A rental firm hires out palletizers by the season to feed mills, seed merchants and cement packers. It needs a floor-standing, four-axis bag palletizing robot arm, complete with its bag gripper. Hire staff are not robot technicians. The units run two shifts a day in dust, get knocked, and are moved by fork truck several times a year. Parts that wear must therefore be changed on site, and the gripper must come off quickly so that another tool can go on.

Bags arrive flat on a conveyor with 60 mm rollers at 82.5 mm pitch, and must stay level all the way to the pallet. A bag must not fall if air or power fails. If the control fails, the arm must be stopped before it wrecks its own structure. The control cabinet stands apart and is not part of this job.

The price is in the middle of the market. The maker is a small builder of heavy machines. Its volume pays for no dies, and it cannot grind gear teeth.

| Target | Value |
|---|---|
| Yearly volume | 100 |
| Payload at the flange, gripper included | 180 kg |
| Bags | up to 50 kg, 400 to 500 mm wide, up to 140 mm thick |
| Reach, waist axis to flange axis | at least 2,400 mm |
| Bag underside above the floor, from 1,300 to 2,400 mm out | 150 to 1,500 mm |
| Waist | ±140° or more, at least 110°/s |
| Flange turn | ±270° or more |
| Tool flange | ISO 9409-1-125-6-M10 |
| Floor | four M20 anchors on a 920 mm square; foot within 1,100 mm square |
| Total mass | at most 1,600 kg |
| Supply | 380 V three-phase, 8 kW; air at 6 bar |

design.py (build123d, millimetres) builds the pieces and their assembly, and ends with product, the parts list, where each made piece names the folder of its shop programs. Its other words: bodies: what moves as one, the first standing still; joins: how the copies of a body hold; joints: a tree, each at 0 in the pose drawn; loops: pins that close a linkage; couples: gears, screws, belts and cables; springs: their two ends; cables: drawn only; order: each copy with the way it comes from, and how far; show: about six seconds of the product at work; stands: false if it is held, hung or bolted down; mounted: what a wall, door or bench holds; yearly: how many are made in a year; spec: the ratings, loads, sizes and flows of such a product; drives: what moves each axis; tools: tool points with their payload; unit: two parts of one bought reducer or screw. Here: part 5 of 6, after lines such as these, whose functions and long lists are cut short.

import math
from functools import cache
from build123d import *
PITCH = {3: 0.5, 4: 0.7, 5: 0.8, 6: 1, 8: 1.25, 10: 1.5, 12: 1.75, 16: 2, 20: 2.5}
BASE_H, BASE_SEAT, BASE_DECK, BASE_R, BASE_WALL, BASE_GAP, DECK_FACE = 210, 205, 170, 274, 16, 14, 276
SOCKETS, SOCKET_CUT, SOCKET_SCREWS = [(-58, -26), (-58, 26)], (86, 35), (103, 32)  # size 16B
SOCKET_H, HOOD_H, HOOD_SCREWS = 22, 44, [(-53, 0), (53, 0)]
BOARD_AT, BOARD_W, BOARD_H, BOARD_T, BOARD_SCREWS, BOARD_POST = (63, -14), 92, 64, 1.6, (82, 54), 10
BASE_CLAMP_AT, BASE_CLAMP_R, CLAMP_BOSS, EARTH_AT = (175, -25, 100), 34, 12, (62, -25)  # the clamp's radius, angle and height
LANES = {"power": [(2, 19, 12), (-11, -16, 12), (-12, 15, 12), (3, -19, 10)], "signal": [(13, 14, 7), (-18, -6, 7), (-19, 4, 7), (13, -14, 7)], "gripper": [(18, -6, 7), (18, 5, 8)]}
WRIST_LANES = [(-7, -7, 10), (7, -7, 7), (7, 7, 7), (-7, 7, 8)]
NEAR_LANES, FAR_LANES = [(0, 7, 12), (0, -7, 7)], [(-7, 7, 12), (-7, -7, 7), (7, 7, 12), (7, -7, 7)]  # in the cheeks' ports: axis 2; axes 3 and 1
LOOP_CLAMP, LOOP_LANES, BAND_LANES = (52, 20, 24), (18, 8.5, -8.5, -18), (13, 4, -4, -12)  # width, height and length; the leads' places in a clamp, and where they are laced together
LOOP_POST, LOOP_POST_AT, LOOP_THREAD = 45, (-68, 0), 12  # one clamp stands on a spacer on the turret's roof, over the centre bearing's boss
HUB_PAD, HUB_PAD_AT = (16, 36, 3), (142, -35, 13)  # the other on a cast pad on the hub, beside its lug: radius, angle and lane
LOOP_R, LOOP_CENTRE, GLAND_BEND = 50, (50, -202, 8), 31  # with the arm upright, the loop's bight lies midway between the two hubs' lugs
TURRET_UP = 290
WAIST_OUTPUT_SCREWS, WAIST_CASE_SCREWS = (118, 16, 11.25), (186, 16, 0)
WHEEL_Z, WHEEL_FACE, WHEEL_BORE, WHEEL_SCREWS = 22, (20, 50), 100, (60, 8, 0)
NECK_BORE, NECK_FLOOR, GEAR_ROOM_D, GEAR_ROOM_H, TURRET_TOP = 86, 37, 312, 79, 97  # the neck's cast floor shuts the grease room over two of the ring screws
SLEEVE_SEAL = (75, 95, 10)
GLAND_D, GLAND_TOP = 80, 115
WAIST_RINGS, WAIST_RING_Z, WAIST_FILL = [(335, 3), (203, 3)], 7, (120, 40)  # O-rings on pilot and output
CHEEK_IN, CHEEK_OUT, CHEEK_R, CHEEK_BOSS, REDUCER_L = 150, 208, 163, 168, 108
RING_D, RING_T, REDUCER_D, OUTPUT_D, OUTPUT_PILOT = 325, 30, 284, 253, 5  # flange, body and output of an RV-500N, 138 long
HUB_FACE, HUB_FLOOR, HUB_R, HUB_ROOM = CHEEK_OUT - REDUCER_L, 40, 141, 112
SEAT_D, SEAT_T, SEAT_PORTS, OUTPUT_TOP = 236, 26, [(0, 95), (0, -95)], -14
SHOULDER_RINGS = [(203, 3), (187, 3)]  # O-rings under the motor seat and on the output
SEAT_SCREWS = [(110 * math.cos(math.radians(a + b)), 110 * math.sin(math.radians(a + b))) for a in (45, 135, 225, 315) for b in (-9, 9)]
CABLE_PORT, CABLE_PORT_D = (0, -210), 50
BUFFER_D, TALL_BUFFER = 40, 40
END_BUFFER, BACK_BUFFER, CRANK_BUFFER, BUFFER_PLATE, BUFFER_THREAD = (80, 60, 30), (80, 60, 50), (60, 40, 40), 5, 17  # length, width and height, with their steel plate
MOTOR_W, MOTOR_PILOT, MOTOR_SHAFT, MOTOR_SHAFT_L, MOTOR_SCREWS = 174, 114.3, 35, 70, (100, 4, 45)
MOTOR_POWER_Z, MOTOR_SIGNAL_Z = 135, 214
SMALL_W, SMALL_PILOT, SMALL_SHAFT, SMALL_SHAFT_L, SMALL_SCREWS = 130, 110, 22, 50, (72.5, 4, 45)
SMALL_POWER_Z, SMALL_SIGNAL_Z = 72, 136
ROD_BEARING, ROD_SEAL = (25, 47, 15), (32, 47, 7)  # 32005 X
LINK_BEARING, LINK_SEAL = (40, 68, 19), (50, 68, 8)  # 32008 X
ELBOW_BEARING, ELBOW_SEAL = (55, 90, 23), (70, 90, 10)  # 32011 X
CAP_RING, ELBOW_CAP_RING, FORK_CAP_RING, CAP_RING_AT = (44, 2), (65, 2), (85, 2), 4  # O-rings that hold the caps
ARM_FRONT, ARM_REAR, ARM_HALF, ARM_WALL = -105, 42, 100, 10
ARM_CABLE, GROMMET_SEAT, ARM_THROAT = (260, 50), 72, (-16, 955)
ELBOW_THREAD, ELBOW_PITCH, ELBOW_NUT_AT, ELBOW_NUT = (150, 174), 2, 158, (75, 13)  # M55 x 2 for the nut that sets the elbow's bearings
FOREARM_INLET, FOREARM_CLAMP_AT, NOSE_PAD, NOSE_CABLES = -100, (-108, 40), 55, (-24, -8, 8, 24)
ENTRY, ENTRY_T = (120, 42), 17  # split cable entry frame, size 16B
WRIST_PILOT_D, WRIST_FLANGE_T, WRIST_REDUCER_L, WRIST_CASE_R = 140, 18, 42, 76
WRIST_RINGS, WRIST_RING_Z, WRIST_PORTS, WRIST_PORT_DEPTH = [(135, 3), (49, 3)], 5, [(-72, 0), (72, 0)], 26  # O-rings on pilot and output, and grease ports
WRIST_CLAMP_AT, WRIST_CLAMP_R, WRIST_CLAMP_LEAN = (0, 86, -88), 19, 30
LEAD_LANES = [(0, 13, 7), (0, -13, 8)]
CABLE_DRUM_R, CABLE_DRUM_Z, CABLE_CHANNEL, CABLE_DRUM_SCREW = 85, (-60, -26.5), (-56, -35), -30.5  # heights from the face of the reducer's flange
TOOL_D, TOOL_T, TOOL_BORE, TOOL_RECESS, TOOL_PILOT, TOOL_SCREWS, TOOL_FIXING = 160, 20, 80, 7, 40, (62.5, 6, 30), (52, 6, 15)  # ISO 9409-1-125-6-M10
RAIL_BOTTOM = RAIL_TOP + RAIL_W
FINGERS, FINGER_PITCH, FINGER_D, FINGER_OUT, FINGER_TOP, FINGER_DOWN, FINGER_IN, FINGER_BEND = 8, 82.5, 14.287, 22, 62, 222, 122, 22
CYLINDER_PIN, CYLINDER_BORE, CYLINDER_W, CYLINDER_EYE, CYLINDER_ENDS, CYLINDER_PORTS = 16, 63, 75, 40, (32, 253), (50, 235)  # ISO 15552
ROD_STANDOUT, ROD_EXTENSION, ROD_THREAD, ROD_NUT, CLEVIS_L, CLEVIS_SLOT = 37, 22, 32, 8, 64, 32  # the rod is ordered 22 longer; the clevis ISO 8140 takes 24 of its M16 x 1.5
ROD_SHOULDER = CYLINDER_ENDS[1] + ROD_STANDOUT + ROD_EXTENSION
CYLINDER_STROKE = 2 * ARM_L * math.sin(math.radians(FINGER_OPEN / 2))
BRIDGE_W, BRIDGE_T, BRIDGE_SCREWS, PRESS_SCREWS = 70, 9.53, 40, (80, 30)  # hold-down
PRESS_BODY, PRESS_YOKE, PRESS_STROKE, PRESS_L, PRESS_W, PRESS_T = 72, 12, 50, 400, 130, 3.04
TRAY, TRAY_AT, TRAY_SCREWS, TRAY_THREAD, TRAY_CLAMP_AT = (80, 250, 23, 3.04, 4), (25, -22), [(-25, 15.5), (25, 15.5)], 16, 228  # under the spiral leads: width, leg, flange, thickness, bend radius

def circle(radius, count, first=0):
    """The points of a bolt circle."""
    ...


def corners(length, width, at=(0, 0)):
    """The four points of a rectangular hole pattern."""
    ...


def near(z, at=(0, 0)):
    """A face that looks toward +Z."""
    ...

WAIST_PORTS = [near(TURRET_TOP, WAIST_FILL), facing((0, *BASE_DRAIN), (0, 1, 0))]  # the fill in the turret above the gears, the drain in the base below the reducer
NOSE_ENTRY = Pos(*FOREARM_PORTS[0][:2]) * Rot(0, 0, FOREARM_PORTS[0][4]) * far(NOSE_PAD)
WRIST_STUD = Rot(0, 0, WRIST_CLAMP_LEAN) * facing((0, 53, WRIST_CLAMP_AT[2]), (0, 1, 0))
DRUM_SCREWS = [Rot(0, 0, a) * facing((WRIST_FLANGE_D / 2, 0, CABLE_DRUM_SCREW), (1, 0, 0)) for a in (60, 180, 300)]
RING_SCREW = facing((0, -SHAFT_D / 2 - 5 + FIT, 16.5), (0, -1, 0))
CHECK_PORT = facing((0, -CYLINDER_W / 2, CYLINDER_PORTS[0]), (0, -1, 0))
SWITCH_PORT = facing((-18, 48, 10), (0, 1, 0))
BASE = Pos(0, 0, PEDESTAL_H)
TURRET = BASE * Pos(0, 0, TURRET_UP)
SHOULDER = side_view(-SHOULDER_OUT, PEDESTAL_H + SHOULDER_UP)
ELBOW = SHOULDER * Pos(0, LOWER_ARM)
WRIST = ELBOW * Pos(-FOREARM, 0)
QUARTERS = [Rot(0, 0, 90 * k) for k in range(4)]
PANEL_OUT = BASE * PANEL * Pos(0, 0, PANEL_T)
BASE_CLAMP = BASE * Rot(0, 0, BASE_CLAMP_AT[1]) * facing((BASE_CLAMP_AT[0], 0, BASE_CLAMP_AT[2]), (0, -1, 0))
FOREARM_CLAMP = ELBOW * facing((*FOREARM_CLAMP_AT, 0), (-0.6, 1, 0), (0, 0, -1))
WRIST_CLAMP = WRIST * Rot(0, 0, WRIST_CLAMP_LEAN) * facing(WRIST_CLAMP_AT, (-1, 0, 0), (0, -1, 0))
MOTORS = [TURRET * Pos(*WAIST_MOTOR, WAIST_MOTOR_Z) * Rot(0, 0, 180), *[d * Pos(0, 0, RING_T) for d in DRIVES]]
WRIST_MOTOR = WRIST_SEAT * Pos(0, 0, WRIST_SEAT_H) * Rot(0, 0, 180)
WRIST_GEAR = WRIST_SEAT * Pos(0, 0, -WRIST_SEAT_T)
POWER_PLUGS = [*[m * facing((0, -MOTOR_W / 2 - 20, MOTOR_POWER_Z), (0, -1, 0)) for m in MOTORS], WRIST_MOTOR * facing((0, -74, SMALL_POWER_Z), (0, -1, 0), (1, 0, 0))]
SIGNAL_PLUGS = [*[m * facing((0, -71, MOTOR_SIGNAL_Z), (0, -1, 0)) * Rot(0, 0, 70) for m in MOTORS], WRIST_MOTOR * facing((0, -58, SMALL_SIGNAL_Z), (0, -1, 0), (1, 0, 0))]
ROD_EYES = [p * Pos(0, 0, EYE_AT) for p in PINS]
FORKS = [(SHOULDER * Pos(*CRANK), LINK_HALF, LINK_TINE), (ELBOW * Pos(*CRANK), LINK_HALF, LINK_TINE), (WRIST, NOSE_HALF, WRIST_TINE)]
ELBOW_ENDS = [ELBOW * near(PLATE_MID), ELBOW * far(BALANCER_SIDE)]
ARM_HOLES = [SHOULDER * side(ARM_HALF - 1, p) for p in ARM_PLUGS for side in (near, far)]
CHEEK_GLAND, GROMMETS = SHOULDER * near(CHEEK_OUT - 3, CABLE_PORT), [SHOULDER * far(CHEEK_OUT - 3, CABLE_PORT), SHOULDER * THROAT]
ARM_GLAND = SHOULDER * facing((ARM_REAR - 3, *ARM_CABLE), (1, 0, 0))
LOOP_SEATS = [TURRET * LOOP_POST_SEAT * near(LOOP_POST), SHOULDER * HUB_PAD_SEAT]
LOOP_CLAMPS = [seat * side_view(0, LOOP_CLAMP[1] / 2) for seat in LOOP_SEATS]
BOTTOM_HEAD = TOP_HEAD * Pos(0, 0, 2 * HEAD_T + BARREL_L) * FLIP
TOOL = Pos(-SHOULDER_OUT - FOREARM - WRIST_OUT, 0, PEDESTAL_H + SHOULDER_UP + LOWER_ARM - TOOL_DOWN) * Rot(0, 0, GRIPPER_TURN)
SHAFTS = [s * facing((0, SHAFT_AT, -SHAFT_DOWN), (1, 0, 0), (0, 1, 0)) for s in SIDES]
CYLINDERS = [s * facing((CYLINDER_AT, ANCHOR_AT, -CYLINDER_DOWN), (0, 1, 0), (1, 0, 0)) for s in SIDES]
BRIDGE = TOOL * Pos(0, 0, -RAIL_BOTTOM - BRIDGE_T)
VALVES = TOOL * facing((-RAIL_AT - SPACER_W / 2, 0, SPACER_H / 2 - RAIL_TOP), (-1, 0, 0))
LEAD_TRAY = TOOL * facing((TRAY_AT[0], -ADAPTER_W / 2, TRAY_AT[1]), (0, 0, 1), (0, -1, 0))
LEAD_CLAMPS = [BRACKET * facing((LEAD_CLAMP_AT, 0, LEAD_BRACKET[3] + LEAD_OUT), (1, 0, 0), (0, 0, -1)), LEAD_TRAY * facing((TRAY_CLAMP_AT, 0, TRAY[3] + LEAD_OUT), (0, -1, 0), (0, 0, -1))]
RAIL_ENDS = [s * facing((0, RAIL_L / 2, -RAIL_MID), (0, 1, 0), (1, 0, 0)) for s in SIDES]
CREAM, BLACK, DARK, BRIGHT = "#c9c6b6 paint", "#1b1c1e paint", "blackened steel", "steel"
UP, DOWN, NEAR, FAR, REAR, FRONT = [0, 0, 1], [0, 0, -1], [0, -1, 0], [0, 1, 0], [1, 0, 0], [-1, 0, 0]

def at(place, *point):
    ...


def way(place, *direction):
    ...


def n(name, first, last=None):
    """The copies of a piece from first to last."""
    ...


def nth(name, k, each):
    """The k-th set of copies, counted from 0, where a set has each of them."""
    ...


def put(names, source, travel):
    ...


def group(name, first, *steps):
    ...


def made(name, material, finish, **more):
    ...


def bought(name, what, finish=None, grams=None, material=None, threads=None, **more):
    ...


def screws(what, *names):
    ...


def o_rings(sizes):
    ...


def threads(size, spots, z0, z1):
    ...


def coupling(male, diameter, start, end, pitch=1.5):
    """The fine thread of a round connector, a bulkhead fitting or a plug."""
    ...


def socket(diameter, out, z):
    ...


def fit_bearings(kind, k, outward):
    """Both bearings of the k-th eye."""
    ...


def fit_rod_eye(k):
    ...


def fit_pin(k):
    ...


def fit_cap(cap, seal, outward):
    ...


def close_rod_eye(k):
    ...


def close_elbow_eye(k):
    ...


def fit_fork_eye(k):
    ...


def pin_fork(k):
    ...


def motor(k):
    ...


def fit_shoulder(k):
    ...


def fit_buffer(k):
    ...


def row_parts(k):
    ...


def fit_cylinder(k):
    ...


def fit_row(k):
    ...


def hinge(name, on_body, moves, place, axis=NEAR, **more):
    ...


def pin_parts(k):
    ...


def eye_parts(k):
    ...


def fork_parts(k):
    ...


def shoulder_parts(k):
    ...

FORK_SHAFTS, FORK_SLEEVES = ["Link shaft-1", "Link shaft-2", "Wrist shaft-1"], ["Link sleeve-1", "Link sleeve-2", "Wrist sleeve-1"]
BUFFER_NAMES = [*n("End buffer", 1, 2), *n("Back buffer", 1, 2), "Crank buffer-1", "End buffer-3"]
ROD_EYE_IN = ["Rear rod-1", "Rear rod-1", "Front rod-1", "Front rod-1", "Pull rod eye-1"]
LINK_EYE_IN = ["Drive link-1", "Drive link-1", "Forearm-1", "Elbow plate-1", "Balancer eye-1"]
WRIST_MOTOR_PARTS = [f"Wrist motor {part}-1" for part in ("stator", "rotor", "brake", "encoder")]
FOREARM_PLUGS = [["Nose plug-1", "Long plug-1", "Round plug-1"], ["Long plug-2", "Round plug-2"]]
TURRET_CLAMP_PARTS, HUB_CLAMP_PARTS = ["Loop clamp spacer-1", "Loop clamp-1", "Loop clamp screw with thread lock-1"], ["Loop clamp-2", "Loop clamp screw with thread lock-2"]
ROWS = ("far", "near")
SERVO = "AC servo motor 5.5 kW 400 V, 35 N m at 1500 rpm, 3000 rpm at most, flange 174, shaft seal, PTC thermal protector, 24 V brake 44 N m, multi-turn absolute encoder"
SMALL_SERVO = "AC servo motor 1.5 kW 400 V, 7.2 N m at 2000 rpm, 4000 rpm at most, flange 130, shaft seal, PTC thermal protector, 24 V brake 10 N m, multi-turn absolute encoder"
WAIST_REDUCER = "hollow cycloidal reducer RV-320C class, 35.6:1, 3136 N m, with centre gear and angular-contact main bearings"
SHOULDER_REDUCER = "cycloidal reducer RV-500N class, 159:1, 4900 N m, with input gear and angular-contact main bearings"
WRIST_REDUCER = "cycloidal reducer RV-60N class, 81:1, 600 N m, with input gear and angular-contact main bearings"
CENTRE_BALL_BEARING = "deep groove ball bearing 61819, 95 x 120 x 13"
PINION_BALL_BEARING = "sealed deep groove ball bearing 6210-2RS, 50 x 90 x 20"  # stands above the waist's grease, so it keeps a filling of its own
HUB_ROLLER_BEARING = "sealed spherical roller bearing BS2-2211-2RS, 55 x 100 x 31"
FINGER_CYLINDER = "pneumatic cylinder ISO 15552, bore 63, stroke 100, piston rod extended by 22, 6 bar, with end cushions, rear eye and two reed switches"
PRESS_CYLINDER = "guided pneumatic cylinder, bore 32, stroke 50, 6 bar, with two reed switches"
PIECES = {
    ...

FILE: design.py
    **made("Side plate", "stainless steel 304", "#74776f paint"), **made("Press plate", "aluminium 5052-H32", "#74776f paint"),

    **bought("Servo motor stator", SERVO, BLACK, 13500, threads=socket(34, MOTOR_W / 2 + 20, MOTOR_POWER_Z)), **bought("Servo motor rotor", SERVO, BRIGHT, 7000, threads=threads(12, [(0, 0)], -MOTOR_SHAFT_L, 24 - MOTOR_SHAFT_L)),
    **bought("Servo motor brake", SERVO, BLACK, 3500), **bought("Servo motor encoder", SERVO, BLACK, 500, threads=socket(20, 71, MOTOR_SIGNAL_Z)),
    **bought("Wrist motor stator", SMALL_SERVO, BLACK, 4300, threads=socket(34, 74, SMALL_POWER_Z)), **bought("Wrist motor rotor", SMALL_SERVO, BRIGHT, 1700, threads=threads(8, [(0, 0)], -SMALL_SHAFT_L, 16 - SMALL_SHAFT_L)),
    **bought("Wrist motor brake", SMALL_SERVO, BLACK, 1100), **bought("Wrist motor encoder", SMALL_SERVO, BLACK, 300, threads=socket(20, 58, SMALL_SIGNAL_Z)),
    **bought("Waist reducer case", WAIST_REDUCER, "#47474a paint", 23500), **bought("Waist reducer carrier", WAIST_REDUCER, DARK, 42000, threads=threads(16, circle(*WAIST_OUTPUT_SCREWS), BASE_SEAT - TURRET_UP, BASE_SEAT - TURRET_UP + 30)),
    **bought("Waist reducer centre gear", WAIST_REDUCER, BRIGHT, 3300, threads=threads(8, circle(*WHEEL_SCREWS), WHEEL_Z, WHEEL_Z - 17)),
    **bought("Shoulder reducer case", SHOULDER_REDUCER, "#3b3c3e paint", 24200, threads=threads(6, SEAT_SCREWS, RING_T - SEAT_T, RING_T - SEAT_T - 14)),
    **bought("Shoulder reducer carrier", SHOULDER_REDUCER, BRIGHT, 32000), **bought("Shoulder reducer input gear", SHOULDER_REDUCER, BRIGHT, 1000),
    **bought("Wrist reducer case", WRIST_REDUCER, BRIGHT, 3450), **bought("Wrist reducer input gear", WRIST_REDUCER, BRIGHT, 250),
    **bought("Wrist reducer carrier", WRIST_REDUCER, DARK, 5400, threads=threads(10, [(x, -y) for x, y in circle(*TOOL_FIXING)], -WRIST_REDUCER_L, 20 - WRIST_REDUCER_L)),
    **bought("Rod bearing cup", "tapered roller bearing 32005 X, 25 x 47 x 15", BRIGHT, 40), **bought("Rod bearing cone", "tapered roller bearing 32005 X, 25 x 47 x 15", BRIGHT, 75),
    **bought("Link bearing cup", "tapered roller bearing 32008 X, 40 x 68 x 19", BRIGHT, 95), **bought("Link bearing cone", "tapered roller bearing 32008 X, 40 x 68 x 19", BRIGHT, 180),
    **bought("Elbow bearing cup", "tapered roller bearing 32011 X, 55 x 90 x 23", BRIGHT, 190), **bought("Elbow bearing cone", "tapered roller bearing 32011 X, 55 x 90 x 23", BRIGHT, 370),
    **bought("Pinion bearing inner ring", PINION_BALL_BEARING, BRIGHT, 270), **bought("Pinion bearing outer ring", PINION_BALL_BEARING, BRIGHT, 190),
    **bought("Centre bearing inner ring", CENTRE_BALL_BEARING, BRIGHT, 180), **bought("Centre bearing outer ring", CENTRE_BALL_BEARING, BRIGHT, 120),
    **bought("Hub bearing inner ring", HUB_ROLLER_BEARING, BRIGHT, 620), **bought("Hub bearing outer ring", HUB_ROLLER_BEARING, BRIGHT, 380), **bought("Hub circlip", "circlip DIN 471 55 x 2", DARK, 11, "spring steel"),
    **bought("Pinion circlip", "circlip DIN 471 50 x 2", DARK, 10, "spring steel"), **bought("Wear band", "guide tape of bronze-filled PTFE, 10 x 1.5", "#6b5a48 plastic", 24, "PTFE", flexible=True),
    **bought("Elbow nut", "self-locking shaft nut GUK M55 x 2", "zinc steel", 190, threads=coupling(False, ELBOW_BEARING[0], [0, 0, 0], [0, 0, ELBOW_NUT[1]], ELBOW_PITCH)),
    **{k: v for name, size in (("Rod seal", ROD_SEAL), ("Wrist input seal", ROD_SEAL), ("Link seal", LINK_SEAL), ("Input seal", LINK_SEAL), ("Elbow seal", ELBOW_SEAL), ("Sleeve seal", SLEEVE_SEAL))
       for k, v in bought(name, "radial shaft seal DIN 3760 A %d x %d x %d NBR" % size, "black rubber", size[1] // 3, "rubber NBR").items()},
    **o_rings({"Waist pilot O-ring": WAIST_RINGS[0], "Waist output O-ring": WAIST_RINGS[1], "Seat O-ring": SHOULDER_RINGS[0], "Shoulder output O-ring": SHOULDER_RINGS[1], "Wrist pilot O-ring": WRIST_RINGS[0],
               "Wrist output O-ring": WRIST_RINGS[1], "Cap O-ring": CAP_RING, "Elbow cap O-ring": ELBOW_CAP_RING, "Fork cap O-ring": FORK_CAP_RING}),
    **bought("Grease plug", "screw plug M10 x 1 with captive sealing ring", DARK, 8, threads=coupling(True, 10, [0, 0, 0], [0, 0, -8], 1)),
    **bought("Taper plug", "taper plug DIN 906 M10 x 1 with sealant", DARK, 4, threads=coupling(True, 10, [0, 0, 0], [0, 0, -8], 1)),
    # Each shim is a pack, picked in steps of 0.05 for the preload of its bearings and drawn as one ring
    **bought("Rod shim", "shim ring DIN 988 18 x 25 x 1", BRIGHT, 2), **bought("Elbow shim", "shim ring DIN 988 28 x 40 x 1", BRIGHT, 5), **bought("Fork shim", "shim ring DIN 988 28 x 40 x 2", BRIGHT, 10),
    **bought("Arm gland", "split push-in cable gland for a 50 hole, four cables", "black rubber", 60, "rubber EPDM"), **bought("Cable entry", "split cable entry frame, size 16B, with four slit grommets", "#202125 plastic", 90),
    **bought("Grommet", "slit push-in cable grommet for a 50 hole", "black rubber", 35, "rubber EPDM"), **bought("Waist gland", "split push-in cable gland for an 80 hole, ten cables", "black rubber", 120, "rubber EPDM"),
    **bought("Cheek gland", "split push-in cable gland for a 50 hole, two cables", "black rubber", 60, "rubber EPDM"),
    **bought("Lead socket", "keyed panel socket M12, 12 pins, 1.5 A, with M16 x 1.5 mounting thread", "chrome", 25, threads=coupling(True, 16, [0, 0, 0], [0, 0, -9]) + coupling(True, 12, [0, 0, 6], [0, 0, 16], 1)),
    **bought("Lead plug", "keyed plug M12, 12 pins, with coupling nut, moulded on its spiral cable", BLACK, 25, threads=coupling(False, 12, [0, 0, 6], [0, 0, 16], 1)),
    **bought("Hose union", "push-in bulkhead union M16 x 1.5 for 8 mm tube", "chrome", 30, threads=coupling(True, 16, [0, 0, 0], [0, 0, -16])),
    **{k: v for name, radius, grams in (("Base harness clamp", BASE_CLAMP_R, 140), ("Forearm harness clamp", WRIST_CLAMP_R, 45), ("Wrist harness clamp", WRIST_CLAMP_R, 45), ("Lead clamp", WRIST_CLAMP_R, 45))
       for k, v in bought(name, f"split harness clamp {2 * radius} with rubber insert and M8 boss", "#2c2f33 plastic", grams, threads=coupling(False, 8, [radius, 0, 0], [radius + CLAMP_BOSS, 0, 0], PITCH[8])).items()},
    **bought("Loop clamp", "split flat harness clamp %d x %d x %d for four cables, aluminium with rubber insert" % LOOP_CLAMP, "aluminium", 45),
    **bought("Loop clamp spacer", f"hexagon spacer M6 x {LOOP_POST}, male and female, steel, with thread lock", "zinc steel", 30, threads=coupling(True, 6, [0, 0, 0], [0, 0, -10], PITCH[6]) + threads(6, [(0, 0)], LOOP_POST, LOOP_POST - LOOP_THREAD)),
    **bought("Earth lug", "crimped ring terminal DIN 46234 6-6", "zinc steel", 2), **bought("Earth washer", "serrated lock washer DIN 6798 A 6.4", "zinc steel", 1),
    **bought("Stop buffer", "polyurethane buffer tube 31 x 38 x 42", "black rubber", 20, "TPU"),
    **bought("Arm buffer", f"polyurethane buffer {BUFFER_D} x {TALL_BUFFER} with M8 stud", "#d8d5c0 plastic", 60, "TPU", coupling(True, 8, [0, 0, 0], [0, 0, -9], PITCH[8])),
    **{k: v for name, size, grams in (("End buffer", END_BUFFER, 310), ("Back buffer", BACK_BUFFER, 410), ("Crank buffer", CRANK_BUFFER, 170))
       for k, v in bought(name, "polyurethane buffer block %d x %d x %d, 90 Shore A, bonded to a steel plate" % size, "#d8d5c0 plastic", grams, "TPU").items()},
    **bought("Power plug", "keyed angled circular plug, size 22, with coupling nut, 4 x 40 A and 2 brake pins", BLACK, 160, threads=coupling(False, 34, [0, 0, -10], [0, 0, 0])),
    **bought("Encoder plug", "keyed angled circular plug with coupling nut, 10 pins", BLACK, 50, threads=coupling(False, 20, [0, 0, -10], [0, 0, 0])),
    **bought("Bulkhead socket", "heavy-duty bulkhead socket 16B with keyed modular insert and earth contact, screw locking", "#6d7074 paint", 260, threads=threads(4, HOOD_SCREWS, SOCKET_H - 8, SOCKET_H - 18)),
    **bought("Cable hood", "heavy-duty plug hood 16B with keyed modular insert and cable gland", "#4d5054 paint", 340),
    **bought("Air inlet", "bulkhead hand valve 3/2, venting and lockable, for 8 mm tube", "chrome", 90, threads=coupling(True, 16, [0, 0, 0], [0, 0, -20])),
    **bought("Air inlet nut", "bulkhead lock nut M16 x 1.5", "chrome", 8, threads=coupling(False, 16, [0, 0, 0], [0, 0, 5])), **bought("Filter regulator", "air filter regulator G1/4 with gauge and bracket, 0.5 to 8.5 bar", "#3d3f42 paint", 450),
    **bought("Valve block", "manifold with three 5/2 solenoid valves, 24 V 2 W", "#3d3f42 paint", 620, threads=coupling(False, 10, at(SWITCH_PORT), at(SWITCH_PORT, 0, 0, -9), 1)),
    **bought("Pressure switch", "pressure switch 1 to 10 bar, 24 V, set to 4.5 bar", "brass", 60, threads=coupling(True, 10, [0, 0, 0], [0, 0, -8], 1)),
    **bought("Check valve", "pilot-operated check valve with hand release, for 6 mm tube", "chrome", 70, threads=coupling(True, 16, [0, 0, 0], [0, 0, -10])),
    **bought("Finger cylinder barrel", FINGER_CYLINDER, "aluminium", 2100, threads=coupling(False, 16, at(CHECK_PORT), at(CHECK_PORT, 0, 0, -11))),
    **bought("Finger cylinder rod", FINGER_CYLINDER, "chrome", 850, threads=coupling(True, 16, [0, 0, ROD_SHOULDER], [0, 0, ROD_SHOULDER + ROD_THREAD])),
    **bought("Rod clevis", "rod clevis ISO 8140, M16 x 1.5", "zinc steel", 330, threads=coupling(False, 16, [0, 0, -CLEVIS_L], [0, 0, -CLEVIS_SLOT])), **screws("ISO4035 M16x1.5", "Clevis lock nut"),
    **bought("Press cylinder body", PRESS_CYLINDER, "aluminium", 900, threads=threads(8, corners(*PRESS_SCREWS), 0, -16)),
    **bought("Press cylinder yoke", PRESS_CYLINDER, BRIGHT, 600, threads=threads(8, corners(*PRESS_SCREWS), -PRESS_BODY - 2 - PRESS_YOKE, -PRESS_BODY - 2)),
    **bought("Pillow block", "pillow block ball bearing UCP205", "#2c2f33 paint", 620), **bought("Pillow block ring", "pillow block ball bearing UCP205", BRIGHT, 180, threads=[{"male": False, "d": 5, "pitch": PITCH[5], "from": at(RING_SCREW), "to": at(RING_SCREW, 0, 0, -5)}]),
    **bought("T-nut", "T-slot nut M8 with spring ball, for slot 10", "zinc steel", 20, threads=threads(8, [(0, 0)], 3.5, -7.5)), **bought("Board spacer", "hexagon spacer M3 x 10, tapped through", "brass", 2, threads=threads(3, [(0, 0)], 0, BOARD_POST)),
    **bought("Clevis pin", "clevis pin 16 x 36 with clip groove", "zinc steel", 60), **bought("Clevis clip", "DIN6799 12"), **bought("Anchor pin", "clevis pin 16 x 108 with clip groove", "zinc steel", 175),
    **bought("Hanger washer", "heavy washer DIN 7349, 8.4 x 21 x 4", "zinc steel", 9), **bought("Foot dowel", "ISO2338 12x50"), **bought("Spacer dowel", "ISO2338 8x24"),
    **bought("Cross pin", "slotted spring pin ISO 8752, 8 x 50", DARK, 12), **bought("Flange dowel", "ISO2338 10x28"),
    # The arm's cap screws are of class 12.9; every screw and stud on a pivot, a rotor, the balancer or a comb goes in with thread lock
    **screws("ISO7089 M10", "Pillow block washer"), **screws("ISO7040 M10", "Pillow block nut"), **screws("ROD M8x50", "Base clamp stud"), **screws("ISO4032 M8", "Base clamp nut"), **screws("ROD M8x20", "Wrist clamp stud"),
    **screws("ISO7089 M20", "Foot washer"), **screws("ISO4032 M12", "Tie rod nut"), **screws("ROD M12x680", "Tie rod"), **screws("ROD M16x50", "Pull rod stud"),
    **screws("ISO4762 M3x6", "Board screw"), **screws("ISO4762 M3x8", "Spacer screw"), **screws("ISO4762 M4x8", "Hatch screw"), **screws("ISO4762 M4x10", "Socket screw"), **screws("ISO4762 M4x14", "Hood screw"),
    **screws("ISO4762 M4x25", "Entry screw"), **screws("ISO4026 M5x5", "Ring set screw"), **screws("ISO4026 M4x16", "Drum screw"), **screws("ROD M8x25", "Lead clamp stud"),
    **screws("ISO4762 M6x12", "Regulator screw", "Plate screw", "Earth screw"), **screws("ISO4762 M6x16", "Pin screw with thread lock", "Shaft screw with thread lock", "Bracket screw", "Tray screw"), **screws("ISO4762 M6x20", "Crank shaft screw"),
    **screws("ISO4762 M6x30", "Seat screw", "Valve screw", "Loop clamp screw with thread lock"), **screws("ISO4762 M6x55", "Guide screw"),
    **screws("ISO4762 M8x20", "End plate screw with thread lock", "Bridge screw", "Buffer screw"), **screws("ISO4762 M8x25", "Wrist motor screw", "Carriage screw"), **screws("ISO4762 M8x30", "Forearm clamp screw"), **screws("ISO4762 M8x35", "Wrist gear screw", "Anchor screw"),
    **screws("ISO4762 M8x40", "Bar screw", "Wheel screw"), **screws("ISO4762 M8x45", "Wrist ring screw"), **screws("ISO4762 M8x60", "Rail screw"), **screws("ISO4762 M8x130", "Hanger screw"),
    **screws("ISO4762 M10x25", "Elbow shaft screw", "Flange screw", "Adapter screw"), **screws("ISO4762 M10x50", "Pillow block screw"),
    **screws("ISO4762 M12x30", "Preload screw"), **screws("ISO4762 M12x35", "Motor screw"), **screws("ISO4762 M12x40", "Shoulder ring screw"), **screws("ISO4762 M12x50", "Input gear screw"), **screws("ISO4762 M12x80", "Pinion screw"),
    **screws("ISO4762 M16x35", "Balancer eye screw"), **screws("ISO4762 M16x40", "Piston screw"), **screws("ISO4762 M16x45", "Waist ring screw"), **screws("ISO4762 M16x60", "Waist output screw"), **screws("ISO4762 M16x120", "Shoulder output screw"),
    **screws("ISO4762 M20x65", "Foot bolt"), **screws("ISO10642 M6x16", "Crank plate screw"), **screws("ISO10642 M8x25", "Rod retainer screw"), **screws("ISO10642 M12x30", "Elbow retainer screw"),
    **screws("ISO7380 M8x12", "Press plate screw with thread lock", "Tray clamp screw"), **screws("ISO7380 M8x20", "Press cylinder screw", "Stop screw"),
}

BODIES = {
    "base": ["Base-1"],
    "turret": ["Turret-1", "Waist reducer case-1", *n("Waist ring screw", 1, 16), "Waist pilot O-ring-1", "Sleeve seal-1", "Waist gland-1", "Taper plug-1", "Stop pin-1", "Stop buffer-1", "Stop keeper-1", *n("Stop screw", 1, 3),
               *BUFFER_NAMES[:5], *n("Buffer screw", 1, 10), "Cheek gland-1", "Grommet-1", "Centre bearing outer ring-1", "Pinion bearing outer ring-1", *shoulder_parts(0), *shoulder_parts(1), *pin_parts(0), *pin_parts(4),
               *[c for name in ("Servo motor stator", "Servo motor brake", "Servo motor encoder", "Power plug", "Encoder plug") for c in n(name, 1, 3)], *n("Motor screw", 1, 12), *TURRET_CLAMP_PARTS],
    "waist gear": ["Waist reducer centre gear-1", "Waist gear wheel-1", *n("Wheel screw", 1, 8), "Centre bearing inner ring-1"],
    "rotor 1": ["Servo motor rotor-1", "Waist pinion-1", "Pinion screw-1", "Pinion bearing inner ring-1", "Pinion circlip-1"],
    **{f"rotor {k + 1}": [f"Servo motor rotor-{k + 1}", f"Shoulder reducer input gear-{k}", f"Input gear screw-{k}"] for k in (1, 2)},
    "lower arm": ["Lower arm-1", "Shoulder reducer carrier-1", *n("Shoulder output screw", 1, 16), "Shoulder output O-ring-1", *n("Arm plug", 1, 4), *n("Cap O-ring", 7, 10), "Grommet-2", "Arm gland-1", "Arm buffer-1", "End buffer-3", *n("Buffer screw", 11, 12),
                  "Hub journal-1", "Hub bearing inner ring-1", "Hub circlip-1", "Elbow shaft-1", "Elbow sleeve-1", "Elbow nut-1", *n("Elbow shaft screw", 1, 8), *HUB_CLAMP_PARTS,
                  *n("Elbow bearing cone", 1, 2), *n("Link bearing cone", 7, 10), *n("Elbow shim", 1, 2), *n("Elbow retainer", 1, 2), *n("Elbow retainer screw", 1, 2)],
    "crank": ["Crank-1", "Hub bearing outer ring-1", "Shoulder reducer carrier-2", *n("Shoulder output screw", 17, 32), "Shoulder output O-ring-2", "Crank plate-1", *n("Crank plate screw", 1, 5), *fork_parts(0)],
    "drive link": ["Drive link-1", *n("Link bearing cup", 1, 4), *n("Link seal", 1, 4)],
    "forearm": ["Forearm-1", *FOREARM_PLUGS[0], *FOREARM_PLUGS[1], "Cable entry-1", *n("Entry screw", 1, 4), "Forearm harness clamp-1", "Forearm clamp screw-1", *n("Elbow bearing cup", 1, 2), *n("Elbow seal", 1, 2), *n("Link bearing cup", 5, 6), *n("Link seal", 5, 6), *fork_parts(1)],
    "elbow plate": ["Elbow plate-1", *n("Link bearing cup", 7, 8), "Link seal-7", "Elbow cap-1", "Elbow cap O-ring-1", "Front rod cap-4", "Cap O-ring-6", *pin_parts(1), *pin_parts(2)],
    "rear rod": ["Rear rod-1", *eye_parts(0), *eye_parts(1), *n("Cap O-ring", 1, 2)],
    "front rod": ["Front rod-1", *eye_parts(2), *eye_parts(3), *n("Cap O-ring", 3, 4)],
    "balancer": ["Balancer eye-1", "Balancer top head-1", "Balancer barrel-1", "Balancer bottom head-1", "Guide bush-1", "Balancer spring-1", *n("Balancer eye screw", 1, 2), *n("Tie rod", 1, 6), *n("Tie rod nut", 1, 6), *n("Link bearing cup", 9, 10), "Link seal-8", "Elbow cap-2", "Elbow cap O-ring-2"],
    "pull rod": ["Pull rod-1", "Spring piston-1", "Wear band-1", "Piston screw-1", "Pull rod stud-1", "Pull rod eye-1", *eye_parts(4), "Cap O-ring-5"],
    "wrist": ["Wrist housing-1", "Wrist motor seat-1", "Wrist input seal-1", "Wrist reducer case-1", *n("Wrist ring screw", 1, 12), "Wrist motor stator-1", "Wrist motor brake-1", "Wrist motor encoder-1",
              *n("Wrist motor screw", 1, 4), "Power plug-4", "Encoder plug-4", "Wrist pilot O-ring-1", *n("Taper plug", 3, 4), "Wrist clamp stud-1", "Wrist harness clamp-1", *fork_parts(2), *pin_parts(3),
              "Lead bracket-1", *n("Bracket screw", 1, 2), "Lead clamp stud-1", "Lead clamp-1", "Lead socket-1", "Lead plug-1", "Hose union-1", "Cable drum-1", *n("Drum screw", 1, 3)],
    "rotor 4": ["Wrist motor rotor-1", "Wrist reducer input gear-1", "Wrist gear screw-1"],
    "gripper": ["Taper plug-5", "Lead tray-1", *n("Tray screw", 1, 2), "Lead clamp-2", "Tray clamp screw-1", *n("Clevis clip", 3, 4), *[c for name, count in (
        ("Tool flange", 1), ("Wrist reducer carrier", 1), ("Wrist output O-ring", 1), ("Flange screw", 6), ("Flange dowel", 1), ("Adapter plate", 1), ("Centring ring", 1), ("Adapter screw", 6), ("Rail spacer", 2), ("Spacer dowel", 2), ("Gripper rail", 2), ("Rail screw", 4),
        ("Hanger washer", 4), ("Hanger screw", 4), ("T-nut", 20), ("Rail end plate", 2), ("End plate screw with thread lock", 4), ("Valve block", 1), ("Valve screw", 2), ("Pressure switch", 1), ("Carriage", 2), ("Carriage screw", 8), ("Carriage guide", 4), ("Guide screw", 8),
        ("Pillow block", 4), ("Pillow block screw", 8), ("Pillow block washer", 16), ("Pillow block nut", 8), ("Anchor block", 2), ("Anchor pin", 2), ("Anchor screw", 4), ("Press bridge", 1), ("Bridge screw", 4), ("Press cylinder body", 1), ("Press cylinder screw", 4)) for c in n(name, 1, count)]],
    **{f"{row} fingers": row_parts(k) for k, row in enumerate(ROWS)},
    **{f"{row} barrel": [f"Finger cylinder barrel-{k + 1}", f"Check valve-{k + 1}"] for k, row in enumerate(ROWS)},
    **{f"{row} piston": [f"{name}-{k + 1}" for name in ("Finger cylinder rod", "Clevis lock nut", "Rod clevis", "Clevis pin", "Clevis clip")] for k, row in enumerate(ROWS)},
    "press": ["Press cylinder yoke-1", "Press plate-1", *n("Press plate screw with thread lock", 1, 4)],
}

# The pedestal is MAG welded with 5 mm fillets, the combs are TIG welded
JOINS = [
    ["Lifting lug-1", "Floor plate-1", "weld"],
    *[[leg, other, "weld"] for leg in n("Pedestal leg", 1, 4) for other in ("Floor plate-1", "Pedestal top-1")],
    *[[f"Pedestal apron-{k + 1}", other, "weld"] for k in range(4) for other in (f"Pedestal leg-{k + 1}", f"Pedestal leg-{(k + 1) % 4 + 1}", "Pedestal top-1", *nth("Top gusset", k, 2))],
    *[[f"{kind} gusset-{2 * k + j + 1}", f"Pedestal leg-{(k + 1 - j) % 4 + 1}", "weld"] for kind in ("Top", "Foot") for k in range(4) for j in (0, 1)],
    *[[gusset_copy, "Floor plate-1", "weld"] for gusset_copy in n("Foot gusset", 1, 8)],
    *[[finger, bar, "weld"] for k in (0, 1) for finger in nth("Finger", k, FINGERS) for bar in nth("Finger bar", k, 2)],
    *[[f"Side plate-{k}", f"Finger bar-{2 * k}", "weld"] for k in (1, 2)],
    *[[part, ROD_EYE_IN[k], "press"] for k in range(5) for part in eye_parts(k)],
    *[[cup, LINK_EYE_IN[k], "press"] for k in range(5) for cup in nth("Link bearing cup", k, 2)],
    *[[seal, eye, "press"] for seal, eye in zip(n("Link seal", 1, 8), ["Drive link-1"] * 4 + ["Forearm-1"] * 2 + LINK_EYE_IN[3:])],
    *[[part, "Forearm-1", "press"] for parts in (n("Elbow bearing cup", 1, 2), n("Elbow seal", 1, 2), *FOREARM_PLUGS) for part in parts],
    *[[cap, eye, "press"] for cap, eye in zip(["Front rod cap-4", *n("Elbow cap", 1, 2)], ["Elbow plate-1", *LINK_EYE_IN[3:]])],
    *[[f"Fork cap-{2 * k + j + 1}", part[k], "press"] for k in range(3) for j, part in enumerate((FORK_SHAFTS, FORK_SLEEVES))],
    *[[plug, "Lower arm-1", "press"] for plug in (*n("Arm plug", 1, 4), "Grommet-2", "Arm gland-1", "Hub journal-1")],
    *[[part, "Turret-1", "press"] for part in ("Sleeve seal-1", "Waist gland-1", "Grommet-1", "Cheek gland-1")],
    *[[f"Input seal-{k}", f"Motor seat-{k}", "press"] for k in (1, 2)],
    ["Wrist input seal-1", "Wrist motor seat-1", "press"], ["Cable sleeve-1", "Base-1", "press"], ["Stop buffer-1", "Stop pin-1", "press"], ["Guide bush-1", "Balancer bottom head-1", "press"],
    ["Pinion bearing inner ring-1", "Waist pinion-1", "press"], ["Pinion circlip-1", "Waist pinion-1", "snap"], ["Centring ring-1", "Adapter plate-1", "press"],
    ["Hub bearing inner ring-1", "Hub journal-1", "press"], ["Hub circlip-1", "Hub journal-1", "snap"], ["Centre bearing inner ring-1", "Waist reducer centre gear-1", "press"],
    *[[f"Foot dowel-{k}", "Pedestal top-1", "press"] for k in (1, 2)], *[[f"Spacer dowel-{k}", f"Rail spacer-{k}", "press"] for k in (1, 2)],
    # A spring pin is 8.5 across when free and is drawn as it sits
    *[[pin, f"Finger shaft-{k + 1}", "press"] for k in (0, 1) for pin in nth("Cross pin", k, 3)],
]

# The controller keeps axis 2 less axis 3 between -60 and 65 degrees. Buffers are met just beyond: at -62 by the forearm's underside, and at 74 by its tail;
# at -42 and 86 by the lower arm, and at -17 and 112 by the crank. Toward each end of a range the speed is ramped down, so that the brakes alone would stop the arm short of the buffer.
# Within that limit the flange reaches 2,700 from the waist, and the wrist's pivot 2,480. The waist's pin meets the base's lug at 164 degrees either way
JOINTS = [
    hinge("axis 1", "base", "turret", TURRET, UP, range=[-160, 160]),
    hinge("axis 2", "turret", "lower arm", SHOULDER * near(HUB_FACE), range=[-40, 85], after={"axis 3": 20}),
    hinge("axis 3", "turret", "crank", SHOULDER * near(-HUB_FACE), range=[-15, 110], after={"axis 2": 50}),
    hinge("elbow", "lower arm", "forearm", ELBOW),
    hinge("crank pin", "crank", "drive link", FORKS[0][0]),
    hinge("plate pivot", "lower arm", "elbow plate", ELBOW_ENDS[0]),
    hinge("rear rod pivot", "turret", "rear rod", ROD_EYES[0]),
    hinge("front rod pivot", "elbow plate", "front rod", ROD_EYES[2]),
    hinge("wrist pivot", "forearm", "wrist", WRIST),
    hinge("axis 4", "wrist", "gripper", WRIST_GEAR, UP, range=[-360, 360]),
    hinge("balancer pivot", "lower arm", "balancer", ELBOW_ENDS[1]),
    {"name": "balancer stroke", "type": "slide", "on": "balancer", "moves": "pull rod", "at": at(BOTTOM_HEAD), "axis": DOWN, "range": [0, 225]},
    hinge("waist gear", "turret", "waist gear", TURRET, UP),
    *[hinge(f"rotor {k + 1}", "turret", f"rotor {k + 1}", MOTORS[k] * near(80), UP if k == 0 else NEAR) for k in range(3)],
    hinge("rotor 4", "wrist", "rotor 4", WRIST_MOTOR * near(50), UP),
    *[joint for k, row in enumerate(ROWS) for joint in (
        hinge(f"{row} finger shaft", "gripper", f"{row} fingers", SHAFTS[k], way(SHAFTS[k])),
        hinge(f"{row} cylinder pivot", "gripper", f"{row} barrel", CYLINDERS[k], way(SHAFTS[k])),
        {"name": f"{row} grip", "type": "slide", "on": f"{row} barrel", "moves": f"{row} piston", "at": at(CYLINDERS[k], 0, 0, 150), "axis": way(CYLINDERS[k]), "range": [0, round(CYLINDER_STROKE, 1)]})],
    {"name": "press", "type": "slide", "on": "gripper", "moves": "press", "at": at(BRIDGE, 0, 0, -PRESS_BODY / 2), "axis": DOWN, "range": [0, PRESS_STROKE]},
]

ORDER = [
    {"put": ["Floor plate-1"]}, put(["Lifting lug-1", *n("Pedestal leg", 1, 4)], UP, 40), put(n("Foot gusset", 1, 8), UP, 600), put(n("Pedestal apron", 1, 4), UP, 120),
    *[put(nth("Top gusset", k, 2), way(QUARTERS[k], 0, 1, 0), 60) for k in range(4)], put("Pedestal top-1", UP, 40),
    group("waist reducer", ["Waist reducer case-1", "Waist reducer carrier-1", "Waist reducer centre gear-1"], put("Waist gear wheel-1", UP, 30), put(n("Wheel screw", 1, 8), UP, 70),
          put(["Centre bearing inner ring-1", "Centre bearing outer ring-1"], UP, 30), put("Waist pilot O-ring-1", UP, 90), put("Waist output O-ring-1", DOWN, 20)),
    group("base", "Base-1", put("Cable sleeve-1", DOWN, 420), *[put(f"{name}-1", DOWN, 200) for name in ("Earth washer", "Earth lug", "Earth screw", "Base clamp stud", "Base clamp nut", "Base harness clamp")], put("Taper plug-2", way(WAIST_PORTS[1]), 20)),
    group("waist", "Turret-1", put("Sleeve seal-1", DOWN, 130), put("@waist reducer", DOWN, 120), put(n("Waist ring screw", 1, 16), DOWN, 90),
          put("Stop pin-1", UP, 140), put("Stop keeper-1", UP, 20), put(n("Stop screw", 1, 3), UP, 30), put("Stop buffer-1", DOWN, 46), put("@base", DOWN, 220), put(n("Waist output screw", 1, 16), DOWN, 220),
          put("Waist gland-1", UP, 30), put("Taper plug-1", UP, 20), *[put(part, UP, 40) for part in TURRET_CLAMP_PARTS], *[step for k in range(5) for step in fit_buffer(k)]),
    put("@waist", UP, 60), put(n("Foot dowel", 1, 2), UP, 70), put(n("Foot washer", 1, 8), UP, 40), put(n("Foot bolt", 1, 8), UP, 90),
    group("journal", "Hub journal-1", put(["Hub bearing inner ring-1", "Hub bearing outer ring-1"], FAR, 50), put("Hub circlip-1", FAR, 20)),
    # Lower arm and crank go in as a pair. The far reducer's screws are tightened last, after a swing of the crank has centred it on the hub bearing
    group("lower arm", "Lower arm-1", put("Grommet-2", UP, 30), *fit_buffer(5), *[put(part, way(LOOP_SEATS[1]), 40) for part in HUB_CLAMP_PARTS], put("@journal", FAR, 70), put("Crank-1", FAR, 200)),
    {"put": ["@lower arm"], "path": [[0, 1, 0], [0, 0, 420]]}, *[step for k, hole in enumerate(ARM_HOLES) for step in fit_cap(f"Arm plug-{k + 1}", f"Cap O-ring-{k + 7}", way(hole))], put(["Arm buffer-1", "Arm gland-1"], REAR, 30), *fit_shoulder(0),
    *fit_shoulder(1), put("Crank plate-1", NEAR, 20), put(n("Crank plate screw", 1, 5), NEAR, 30), *fit_pin(0), *fit_pin(4),
    group("forearm", "Forearm-1", *fit_bearings("Elbow", 0, NEAR), put("Elbow seal-1", NEAR, 30), put("Elbow seal-2", FAR, 30), *fit_fork_eye(2),
          put(FOREARM_PLUGS[0], NEAR, 20), put(FOREARM_PLUGS[1], FAR, 20),
          {"put": ["Forearm harness clamp-1"], "path": [[0, -1, 0], [8, 0, -8], [0, 0, -120]]}, put("Forearm clamp screw-1", FAR, 50), put("Cable entry-1", FAR, 20), put(n("Entry screw", 1, 4), FAR, 40)),
    put("@forearm", UP, 180), put("Elbow shaft-1", NEAR, 380), put(n("Elbow shaft screw", 1, 8), NEAR, 50), put("Elbow sleeve-1", FAR, 210), put("Elbow nut-1", FAR, 100),
    group("drive link", "Drive link-1", *fit_fork_eye(0), *fit_fork_eye(1)), put("@drive link", REAR, 160), *pin_fork(0), *pin_fork(1),
    group("pinion", "Waist pinion-1", put(["Pinion bearing inner ring-1", "Pinion bearing outer ring-1"], UP, 100), put("Pinion circlip-1", UP, 80)),
    group("motor 1", motor(1), put("@pinion", DOWN, 80), put("Pinion screw-1", DOWN, 100)), put("@motor 1", UP, 170), put(n("Motor screw", 1, 4), UP, 240),
    group("pull rod", "Pull rod-1", put("Spring piston-1", UP, 20), put("Piston screw-1", UP, 60), {"put": ["Wear band-1"], "in_place": "wound"}),
    group("bottom head", "Balancer bottom head-1", put("Guide bush-1", DOWN, 40)),
    group("rod eye", "Pull rod eye-1", *fit_rod_eye(4), put("Pull rod stud-1", UP, 40)),
    group("balancer", "Balancer eye-1", *fit_bearings("Link", 4, FAR), put("Link seal-8", NEAR, 30), put("Balancer top head-1", DOWN, 20), put(n("Balancer eye screw", 1, 2), DOWN, 60), put("Balancer barrel-1", DOWN, 30),
          put(n("Tie rod", 1, 6), DOWN, 680), put("@pull rod", DOWN, 680), put("Balancer spring-1", DOWN, 680), put("@bottom head", DOWN, 120), put(n("Tie rod nut", 1, 6), DOWN, 30), put("@rod eye", DOWN, 50)),
    # The spring is drawn down under a press, on long studs that stand in for the tie rods until these can be nutted.
    # A spacer under the bottom head holds the pull rod out to its length while the balancer is hung or taken off, and is then removed; the order leaves both out
    put("@balancer", FAR, 90), *close_elbow_eye(1), *close_rod_eye(4),
    group("wrist seat", "Wrist motor seat-1", put("Wrist input seal-1", DOWN, 50), put(n("Taper plug", 3, 4), UP, 20)),
    group("wrist reducer", ["Wrist reducer case-1", "Wrist reducer carrier-1"], put("Wrist pilot O-ring-1", UP, 30), put("Wrist output O-ring-1", DOWN, 20)),
    group("wrist motor", WRIST_MOTOR_PARTS, put("Wrist reducer input gear-1", DOWN, 60), put("Wrist gear screw-1", DOWN, 50)),
    group("lead bracket", "Lead bracket-1", put("Lead socket-1", DOWN, 30), put("Hose union-1", DOWN, 30)),
    group("wrist", "Wrist housing-1", put("@wrist seat", DOWN, 70), put("@wrist reducer", DOWN, 50), put(n("Wrist ring screw", 1, 12), DOWN, 70),
          put("Cable drum-1", DOWN, 70), *[put(f"Drum screw-{k + 1}", way(WRIST_GEAR * place), 30) for k, place in enumerate(DRUM_SCREWS)],
          put("@wrist motor", UP, 460), put(n("Wrist motor screw", 1, 4), UP, 360), put("Tool flange-1", DOWN, 20), put(n("Flange screw", 1, 6), DOWN, 50), put("Taper plug-5", DOWN, 20), *fit_pin(3), *[put(part, way(WRIST * WRIST_STUD), 20) for part in ("Wrist clamp stud-1", "Wrist harness clamp-1")],
          put("@lead bracket", FAR, 30), put(n("Bracket screw", 1, 2), FAR, 30), put("Lead clamp stud-1", FAR, 30), put("Lead clamp-1", FAR, 30), {"put": ["Lead plug-1"], "path": [[0, 0, -12], [0, 40, 0]]}),
    put("@wrist", FRONT, 140), *pin_fork(2),
    group("front rod", "Front rod-1", *fit_rod_eye(2), *fit_rod_eye(3)), put("@front rod", NEAR, 80), *close_rod_eye(3),
    group("elbow plate", "Elbow plate-1", *fit_bearings("Link", 3, NEAR), put("Link seal-7", FAR, 30), *fit_pin(1), *fit_pin(2)),
    put("@elbow plate", NEAR, 100), *close_elbow_eye(0), *close_rod_eye(2), *fit_cap("Front rod cap-4", "Cap O-ring-6", NEAR),
    group("rear rod", "Rear rod-1", *fit_rod_eye(0), *fit_rod_eye(1)), put("@rear rod", NEAR, 80), *close_rod_eye(0), *close_rod_eye(1),
    group("tray", "Lead tray-1", put("Lead clamp-2", UP, 20), put("Tray clamp screw-1", DOWN, 20)),
    group("adapter", "Adapter plate-1", put("Centring ring-1", UP, 20), put("Flange dowel-1", UP, 20), *[put(part, way(LEAD_TRAY, 1, 0, 0), 30) for part in ("@tray", n("Tray screw", 1, 2))]),
    put("@adapter", DOWN, 40), put(n("Adapter screw", 1, 6), DOWN, 40),

    # The gripper is built and tried on a bench, and then hung on the adapter as a whole
    group("gripper", n("Gripper rail", 1, 2), put(n("T-nut", 1, 20), way(TOOL, 0, 1, 0), 700), put(n("Rail spacer", 1, 2), UP, 20), put(n("Spacer dowel", 1, 2), UP, 30), put(n("Rail screw", 1, 4), UP, 80),
          put("Valve block-1", way(VALVES), 20), put(n("Valve screw", 1, 2), way(VALVES), 80), put("Pressure switch-1", way(VALVES * SWITCH_PORT), 20),
          *[put(part, way(RAIL_ENDS[k]), 30) for k in (0, 1) for part in (f"Rail end plate-{k + 1}", nth("End plate screw with thread lock", k, 2))], *fit_cylinder(0), *fit_cylinder(1), *fit_row(0), *fit_row(1),
          group("press", ["Press cylinder body-1", "Press cylinder yoke-1"], put("Press bridge-1", UP, 20), put(n("Press cylinder screw", 1, 4), UP, 30)),
          put("@press", DOWN, 300), put(n("Bridge screw", 1, 4), DOWN, 60), put("Press plate-1", DOWN, 200), put(n("Press plate screw with thread lock", 1, 4), DOWN, 30)),
    put("@gripper", DOWN, 60), put(n("Hanger washer", 1, 4), DOWN, 20), put(n("Hanger screw", 1, 4), DOWN, 140),
    group("connector plate", "Connector plate-1", put(n("Bulkhead socket", 1, 2), REAR, 40), put(n("Socket screw", 1, 8), REAR, 40), put("Air inlet-1", REAR, 30), put("Air inlet nut-1", FRONT, 30)),
    group("battery hatch", "Battery hatch-1", put(n("Board spacer", 1, 4), FRONT, 20), put(n("Spacer screw", 1, 4), REAR, 20), put("Battery board-1", FRONT, 20), put(n("Board screw", 1, 4), FRONT, 20)),
    put("@connector plate", REAR, 50), put(n("Plate screw", 1, 6), REAR, 40), put("@battery hatch", REAR, 50), put(n("Hatch screw", 1, 4), REAR, 20),
    put(n("Cable hood", 1, 2), REAR, 30), put(n("Hood screw", 1, 4), REAR, 60), put("Filter regulator-1", REAR, 20), put(n("Regulator screw", 1, 2), REAR, 80),
    *[put(f"{name} plug-{k + 1}", way(places[k]), 20) for name, places in (("Power", POWER_PLUGS), ("Encoder", SIGNAL_PLUGS)) for k in range(4)],
]

# ---------------------------------------------------------------- cables


def through(body, place, point, direction):
    return [body, at(place, *point), way(place, *direction)]


def cable(diameter, *points, finish="black rubber"):
    return {"d": diameter, "finish": finish, "through": list(points)}


def into_plug(body, plug, reach, drop):
    return through(body, plug, (-reach, 0, drop), (1, 0, 0))


def from_socket(k, slot):
    """Leaves the back of the power (0) or signal (1) socket."""
    return through("base", PANEL_OUT, (SOCKETS[k][0] + slot, SOCKETS[k][1], -18), DOWN)


def up_the_waist(lane):
    """A slack bow lets the connector plate come out. From the clamp to the turret's gland the bundle runs free for 950, round the base and up the sleeve, and twists by 170 degrees a metre."""
    x, y, _ = lane
    lying = lambda spot, heading: through("base", BASE * Pos(*spot) * Rot(0, 0, heading), (0, y, -x), REAR)
    r, _, z = BASE_CLAMP_AT
    bow = [lying((282, -4, z), 130), lying((238, 17, z), 180), lying((186, -16, z), 245), *[through("base", BASE_CLAMP, (-x, -y, side * 12), UP) for side in (-1, 1)]]
    spiral = [lying((0, -r, 92), 180), lying((-100, -r, 86), 180), lying((-100 - r / 2, -r / 2, 80), 90), lying((-100, 0, 75), 0), lying((-85, 0, 75), 0)]
    return [*bow, *spiral, through("base", BASE, (x, y, 160), UP), *[through("turret", TURRET, (x, y, z), UP) for z in (TURRET_TOP - 5, GLAND_TOP + 6)]]


def out_at_cheek(side, lane):
    """Along a cheek, outside the hubs' lugs, and through its port; side is 1 for the near one."""
    x, y, z = CABLE_PORT[0] + lane[0], CABLE_PORT[1] + lane[1], 116 + lane[0]
    along = [through("turret", SHOULDER, (200 + x, y + 2, side * 78), (-0.8, -0.1, side)), *[through("turret", SHOULDER, (ahead, y - 4, side * z), FRONT) for ahead in (130, 48)]]
    return [*along, *[through("turret", SHOULDER, (x, y, side * out), (0, 0, side)) for out in (CHEEK_IN + 14, CHEEK_OUT + 8)]]


def to_the_neck(lane):
    """Out of the far cheek's port, and back along its outside to the waist motor."""
    return [*out_at_cheek(-1, lane), through("turret", SHOULDER, (70, CABLE_PORT[1] + lane[1] - 12, -CHEEK_OUT - 62), (1, 0, -0.2))]


def under_the_hub(k):
    """From the waist gland through both clamps. Between them the four leads are laced into a flat band, which keeps its lane;
    it winds onto the hub as the arm leans forward, and rolls into the turret's nose as the arm leans back."""
    x, y, _ = (LANES["power"][3], LANES["signal"][3], *LANES["gripper"])[k]
    lane, (_, height, length), (pad_r, _, pad_z) = LOOP_LANES[k], LOOP_CLAMP, HUB_PAD_AT
    toward_clamp = Rot(0, 0, math.degrees(math.atan2(y + lane - LOOP_POST_AT[1], 40)))
    bend = [through("turret", TURRET * Pos(x, y, GLAND_TOP + 6) * toward_clamp * Pos(-GLAND_BEND, 0) * Rot(0, -a, 0), (GLAND_BEND, 0, 0), UP) for a in (30, 60, 90)]
    held = [[through(body, clamp, (lane, 0, side * length / 2), UP) for side in (-1, 1)] for body, clamp in zip(("turret", "lower arm"), LOOP_CLAMPS)]
    bight = [through("turret", SHOULDER * Pos(*LOOP_CENTRE) * Rot(0, 0, -a), (LOOP_R, 0, BAND_LANES[k]), (0, -1, 0)) for a in range(60, 221, 40)]
    on_hub = lambda angle, z, out=0, rise=0: through("lower arm", SHOULDER * Rot(0, 0, angle), (pad_r + height / 2 + out, 0, z), (0, 1, rise))
    gathered = on_hub(30, (36, 32, 23, 14)[k], (20, 2, 0, 0)[k], 0.2)  # the power cable rises over the others on its way to the arm's gland
    return [*bend, *held[0], *bight, on_hub(-68, LOOP_CENTRE[2] + BAND_LANES[k]), *held[1], on_hub(-10, pad_z + lane), gathered]


def to_the_wrist(k):
    """Each moving length is held at both ends: a loop under the hub for axis 2, two formed turns in the lower arm for the elbow, and a bow beyond the forearm's nose for the wrist's pivot."""
    dz, dx, _ = WRIST_LANES[k]
    middle, lane = (ARM_FRONT + ARM_REAR) / 2, ARM_CABLE[1] + dz
    inlet = [through("lower arm", SHOULDER, (90 - dx, 200, lane + 8), (-0.2, 1, 0)), *[through("lower arm", ARM_GLAND, (dz, dx, z), (0, 0, -1)) for z in (10, -14)]]
    turns = [through("lower arm", SHOULDER * Pos(middle + dx, 305 + 60 * j, dz) * Rot(0, -90 * j, 0), (0, 0, 42), (-1, 0.9, 0)) for j in range(9)]
    elbow = [*[through("lower arm", GROMMETS[1], (dz, dx, z), UP) for z in (-20, 10)], through("forearm", ELBOW, (FOREARM_INLET + 10 + dx, -22, dz), (-0.15, 1, 0)), *[through("forearm", FOREARM_CLAMP, (-dz, -dx, z), UP) for z in (-11, 11)]]
    forearm = [through("forearm", ELBOW, (x, y + dx, z + dz), (-1, slope, 0)) for x, y, z, slope in ((-200, 92, 0, 0), (-600, 75, 0, -0.07), (-840, 55, 12, -0.15))]
    nose = [*[through("forearm", ELBOW * NOSE_ENTRY, (NOSE_CABLES[k], 0, z), UP) for z in (-12, ENTRY_T + 2)], through("forearm", WRIST, (165, 52 - dx, dz - 145), (-1, 0.15, 0))]
    return [*under_the_hub(k), *inlet, *turns, *elbow, *forearm, *nose, *[through("wrist", WRIST_CLAMP, (dz, dx, z), (0, 0, 1)) for z in (-12, 12)]]


def round_the_drum(k):
    """The wearing length of the gripper's cable (0) or hose (1), from the clamp on the wrist to that on the tray.
    Its self-retracting spiral of ten turns lies on the tray, pays out the 560 that wind on the drum in a full turn either way, and draws them back."""
    _, lane, diameter = LEAD_LANES[k]
    coil_r, x, z = 26 + 9 * k, TRAY_AT[0], 20.5
    held = [[through(body, clamp, (0, lane, side * 11), UP) for side in (-1, 1)] for body, clamp in zip(("wrist", "gripper"), LEAD_CLAMPS)]
    wound = [through("wrist", TOOL * Rot(0, 0, a), (CABLE_DRUM_R + diameter / 2 + 0.5, 0, 12 + 8 * k), NEAR) for a in (2, -28)]
    lead = through("gripper", TOOL, (x + 30, -135, z + coil_r - 10), (-0.25, -1, 0.2))
    coil = [through("gripper", TOOL * Pos(x, -185 - j * 2.2, z) * Rot(0, -90 * j, 0), (0, 0, coil_r), FRONT) for j in range(39)]
    tail = through("gripper", TOOL, (x + 46 + lane / 2, -296 - lane / 2, 3), (0, -1, 0.4))
    return [*held[0], *wound, lead, *coil, tail, *held[1], through("gripper", TOOL, (-125 - lane, -255, 0), (-0.7, 1, -0.15))]


def to_check_valve(k, up):
    """The hose that shuts a comb, and under it the pilot hose that lets the check valve go."""
    side = (-1, 1)[k]
    return [through("gripper", VALVES, (up, side * 48, 10), (0, side, 0)), through("gripper", TOOL, (-112, side * 125, up - 22), (1, side * 0.5, 0.3)), through(f"{ROWS[k]} barrel", CYLINDERS[k] * CHECK_PORT, (0, -side * 11, up + 14), (0, side, 0))]


def to_rod_end(k):
    """Under the rail to the elbow beneath the barrel."""
    side = (-1, 1)[k]
    under = [through("gripper", TOOL, (x, side * y, -RAIL_BOTTOM - 11), REAR) for x, y in ((-108, 52), (-72 + 72 * k, 62))]
    return [through("gripper", VALVES, (-30, side * 42, 16), FRONT), *under, through(f"{ROWS[k]} barrel", CYLINDERS[k], (0, CYLINDER_W / 2 + 7, CYLINDER_PORTS[1] - 8), UP)]


def to_press(y, down):
    return [through("gripper", VALVES, (-28, y, 33), (-1, 0, 0)), through("gripper", BRIDGE, (-155, y, 28 - down), DOWN), *[through("gripper", BRIDGE, (x, y, -down), REAR) for x in (-125, -56)]]


def hanging(k, out, y):
    """From a hood down to the floor, on its way to the cabinet."""
    return [through("base", PANEL_OUT, (*SOCKETS[k], SOCKET_H + HOOD_H), UP), *[["base", *p] for p in (([out, y, 600], DOWN), ([out - 30, y, 380], [-0.15, 0, -1]), ([455, y, 130], DOWN), ([560, y, 11], REAR), ([640, y, 11], REAR))]]


MOTOR_BODIES = ["turret", "turret", "turret", "wrist"]
POWER_WAYS = [[*to_the_neck(FAR_LANES[2]), through("turret", TURRET, (-20, 312, 160), (1, 0.25, 0.6))], out_at_cheek(1, NEAR_LANES[0]), out_at_cheek(-1, FAR_LANES[0]), to_the_wrist(0)]
SIGNAL_WAYS = [
    [*to_the_neck(FAR_LANES[3]), through("turret", TURRET, (-75, 280, 190), (0.3, 0, 1)), through("turret", TURRET, (-45, 292, 330), (0.1, 0, 1))],
    *[[*out_at_cheek(side, lanes[1]), through("turret", SHOULDER, (side * 55, -170, side * 340), (side * 0.3, 0.4, side))] for lanes, side in ((NEAR_LANES, 1), (FAR_LANES, -1))],
    to_the_wrist(1)]
AIR = "#202226 plastic"
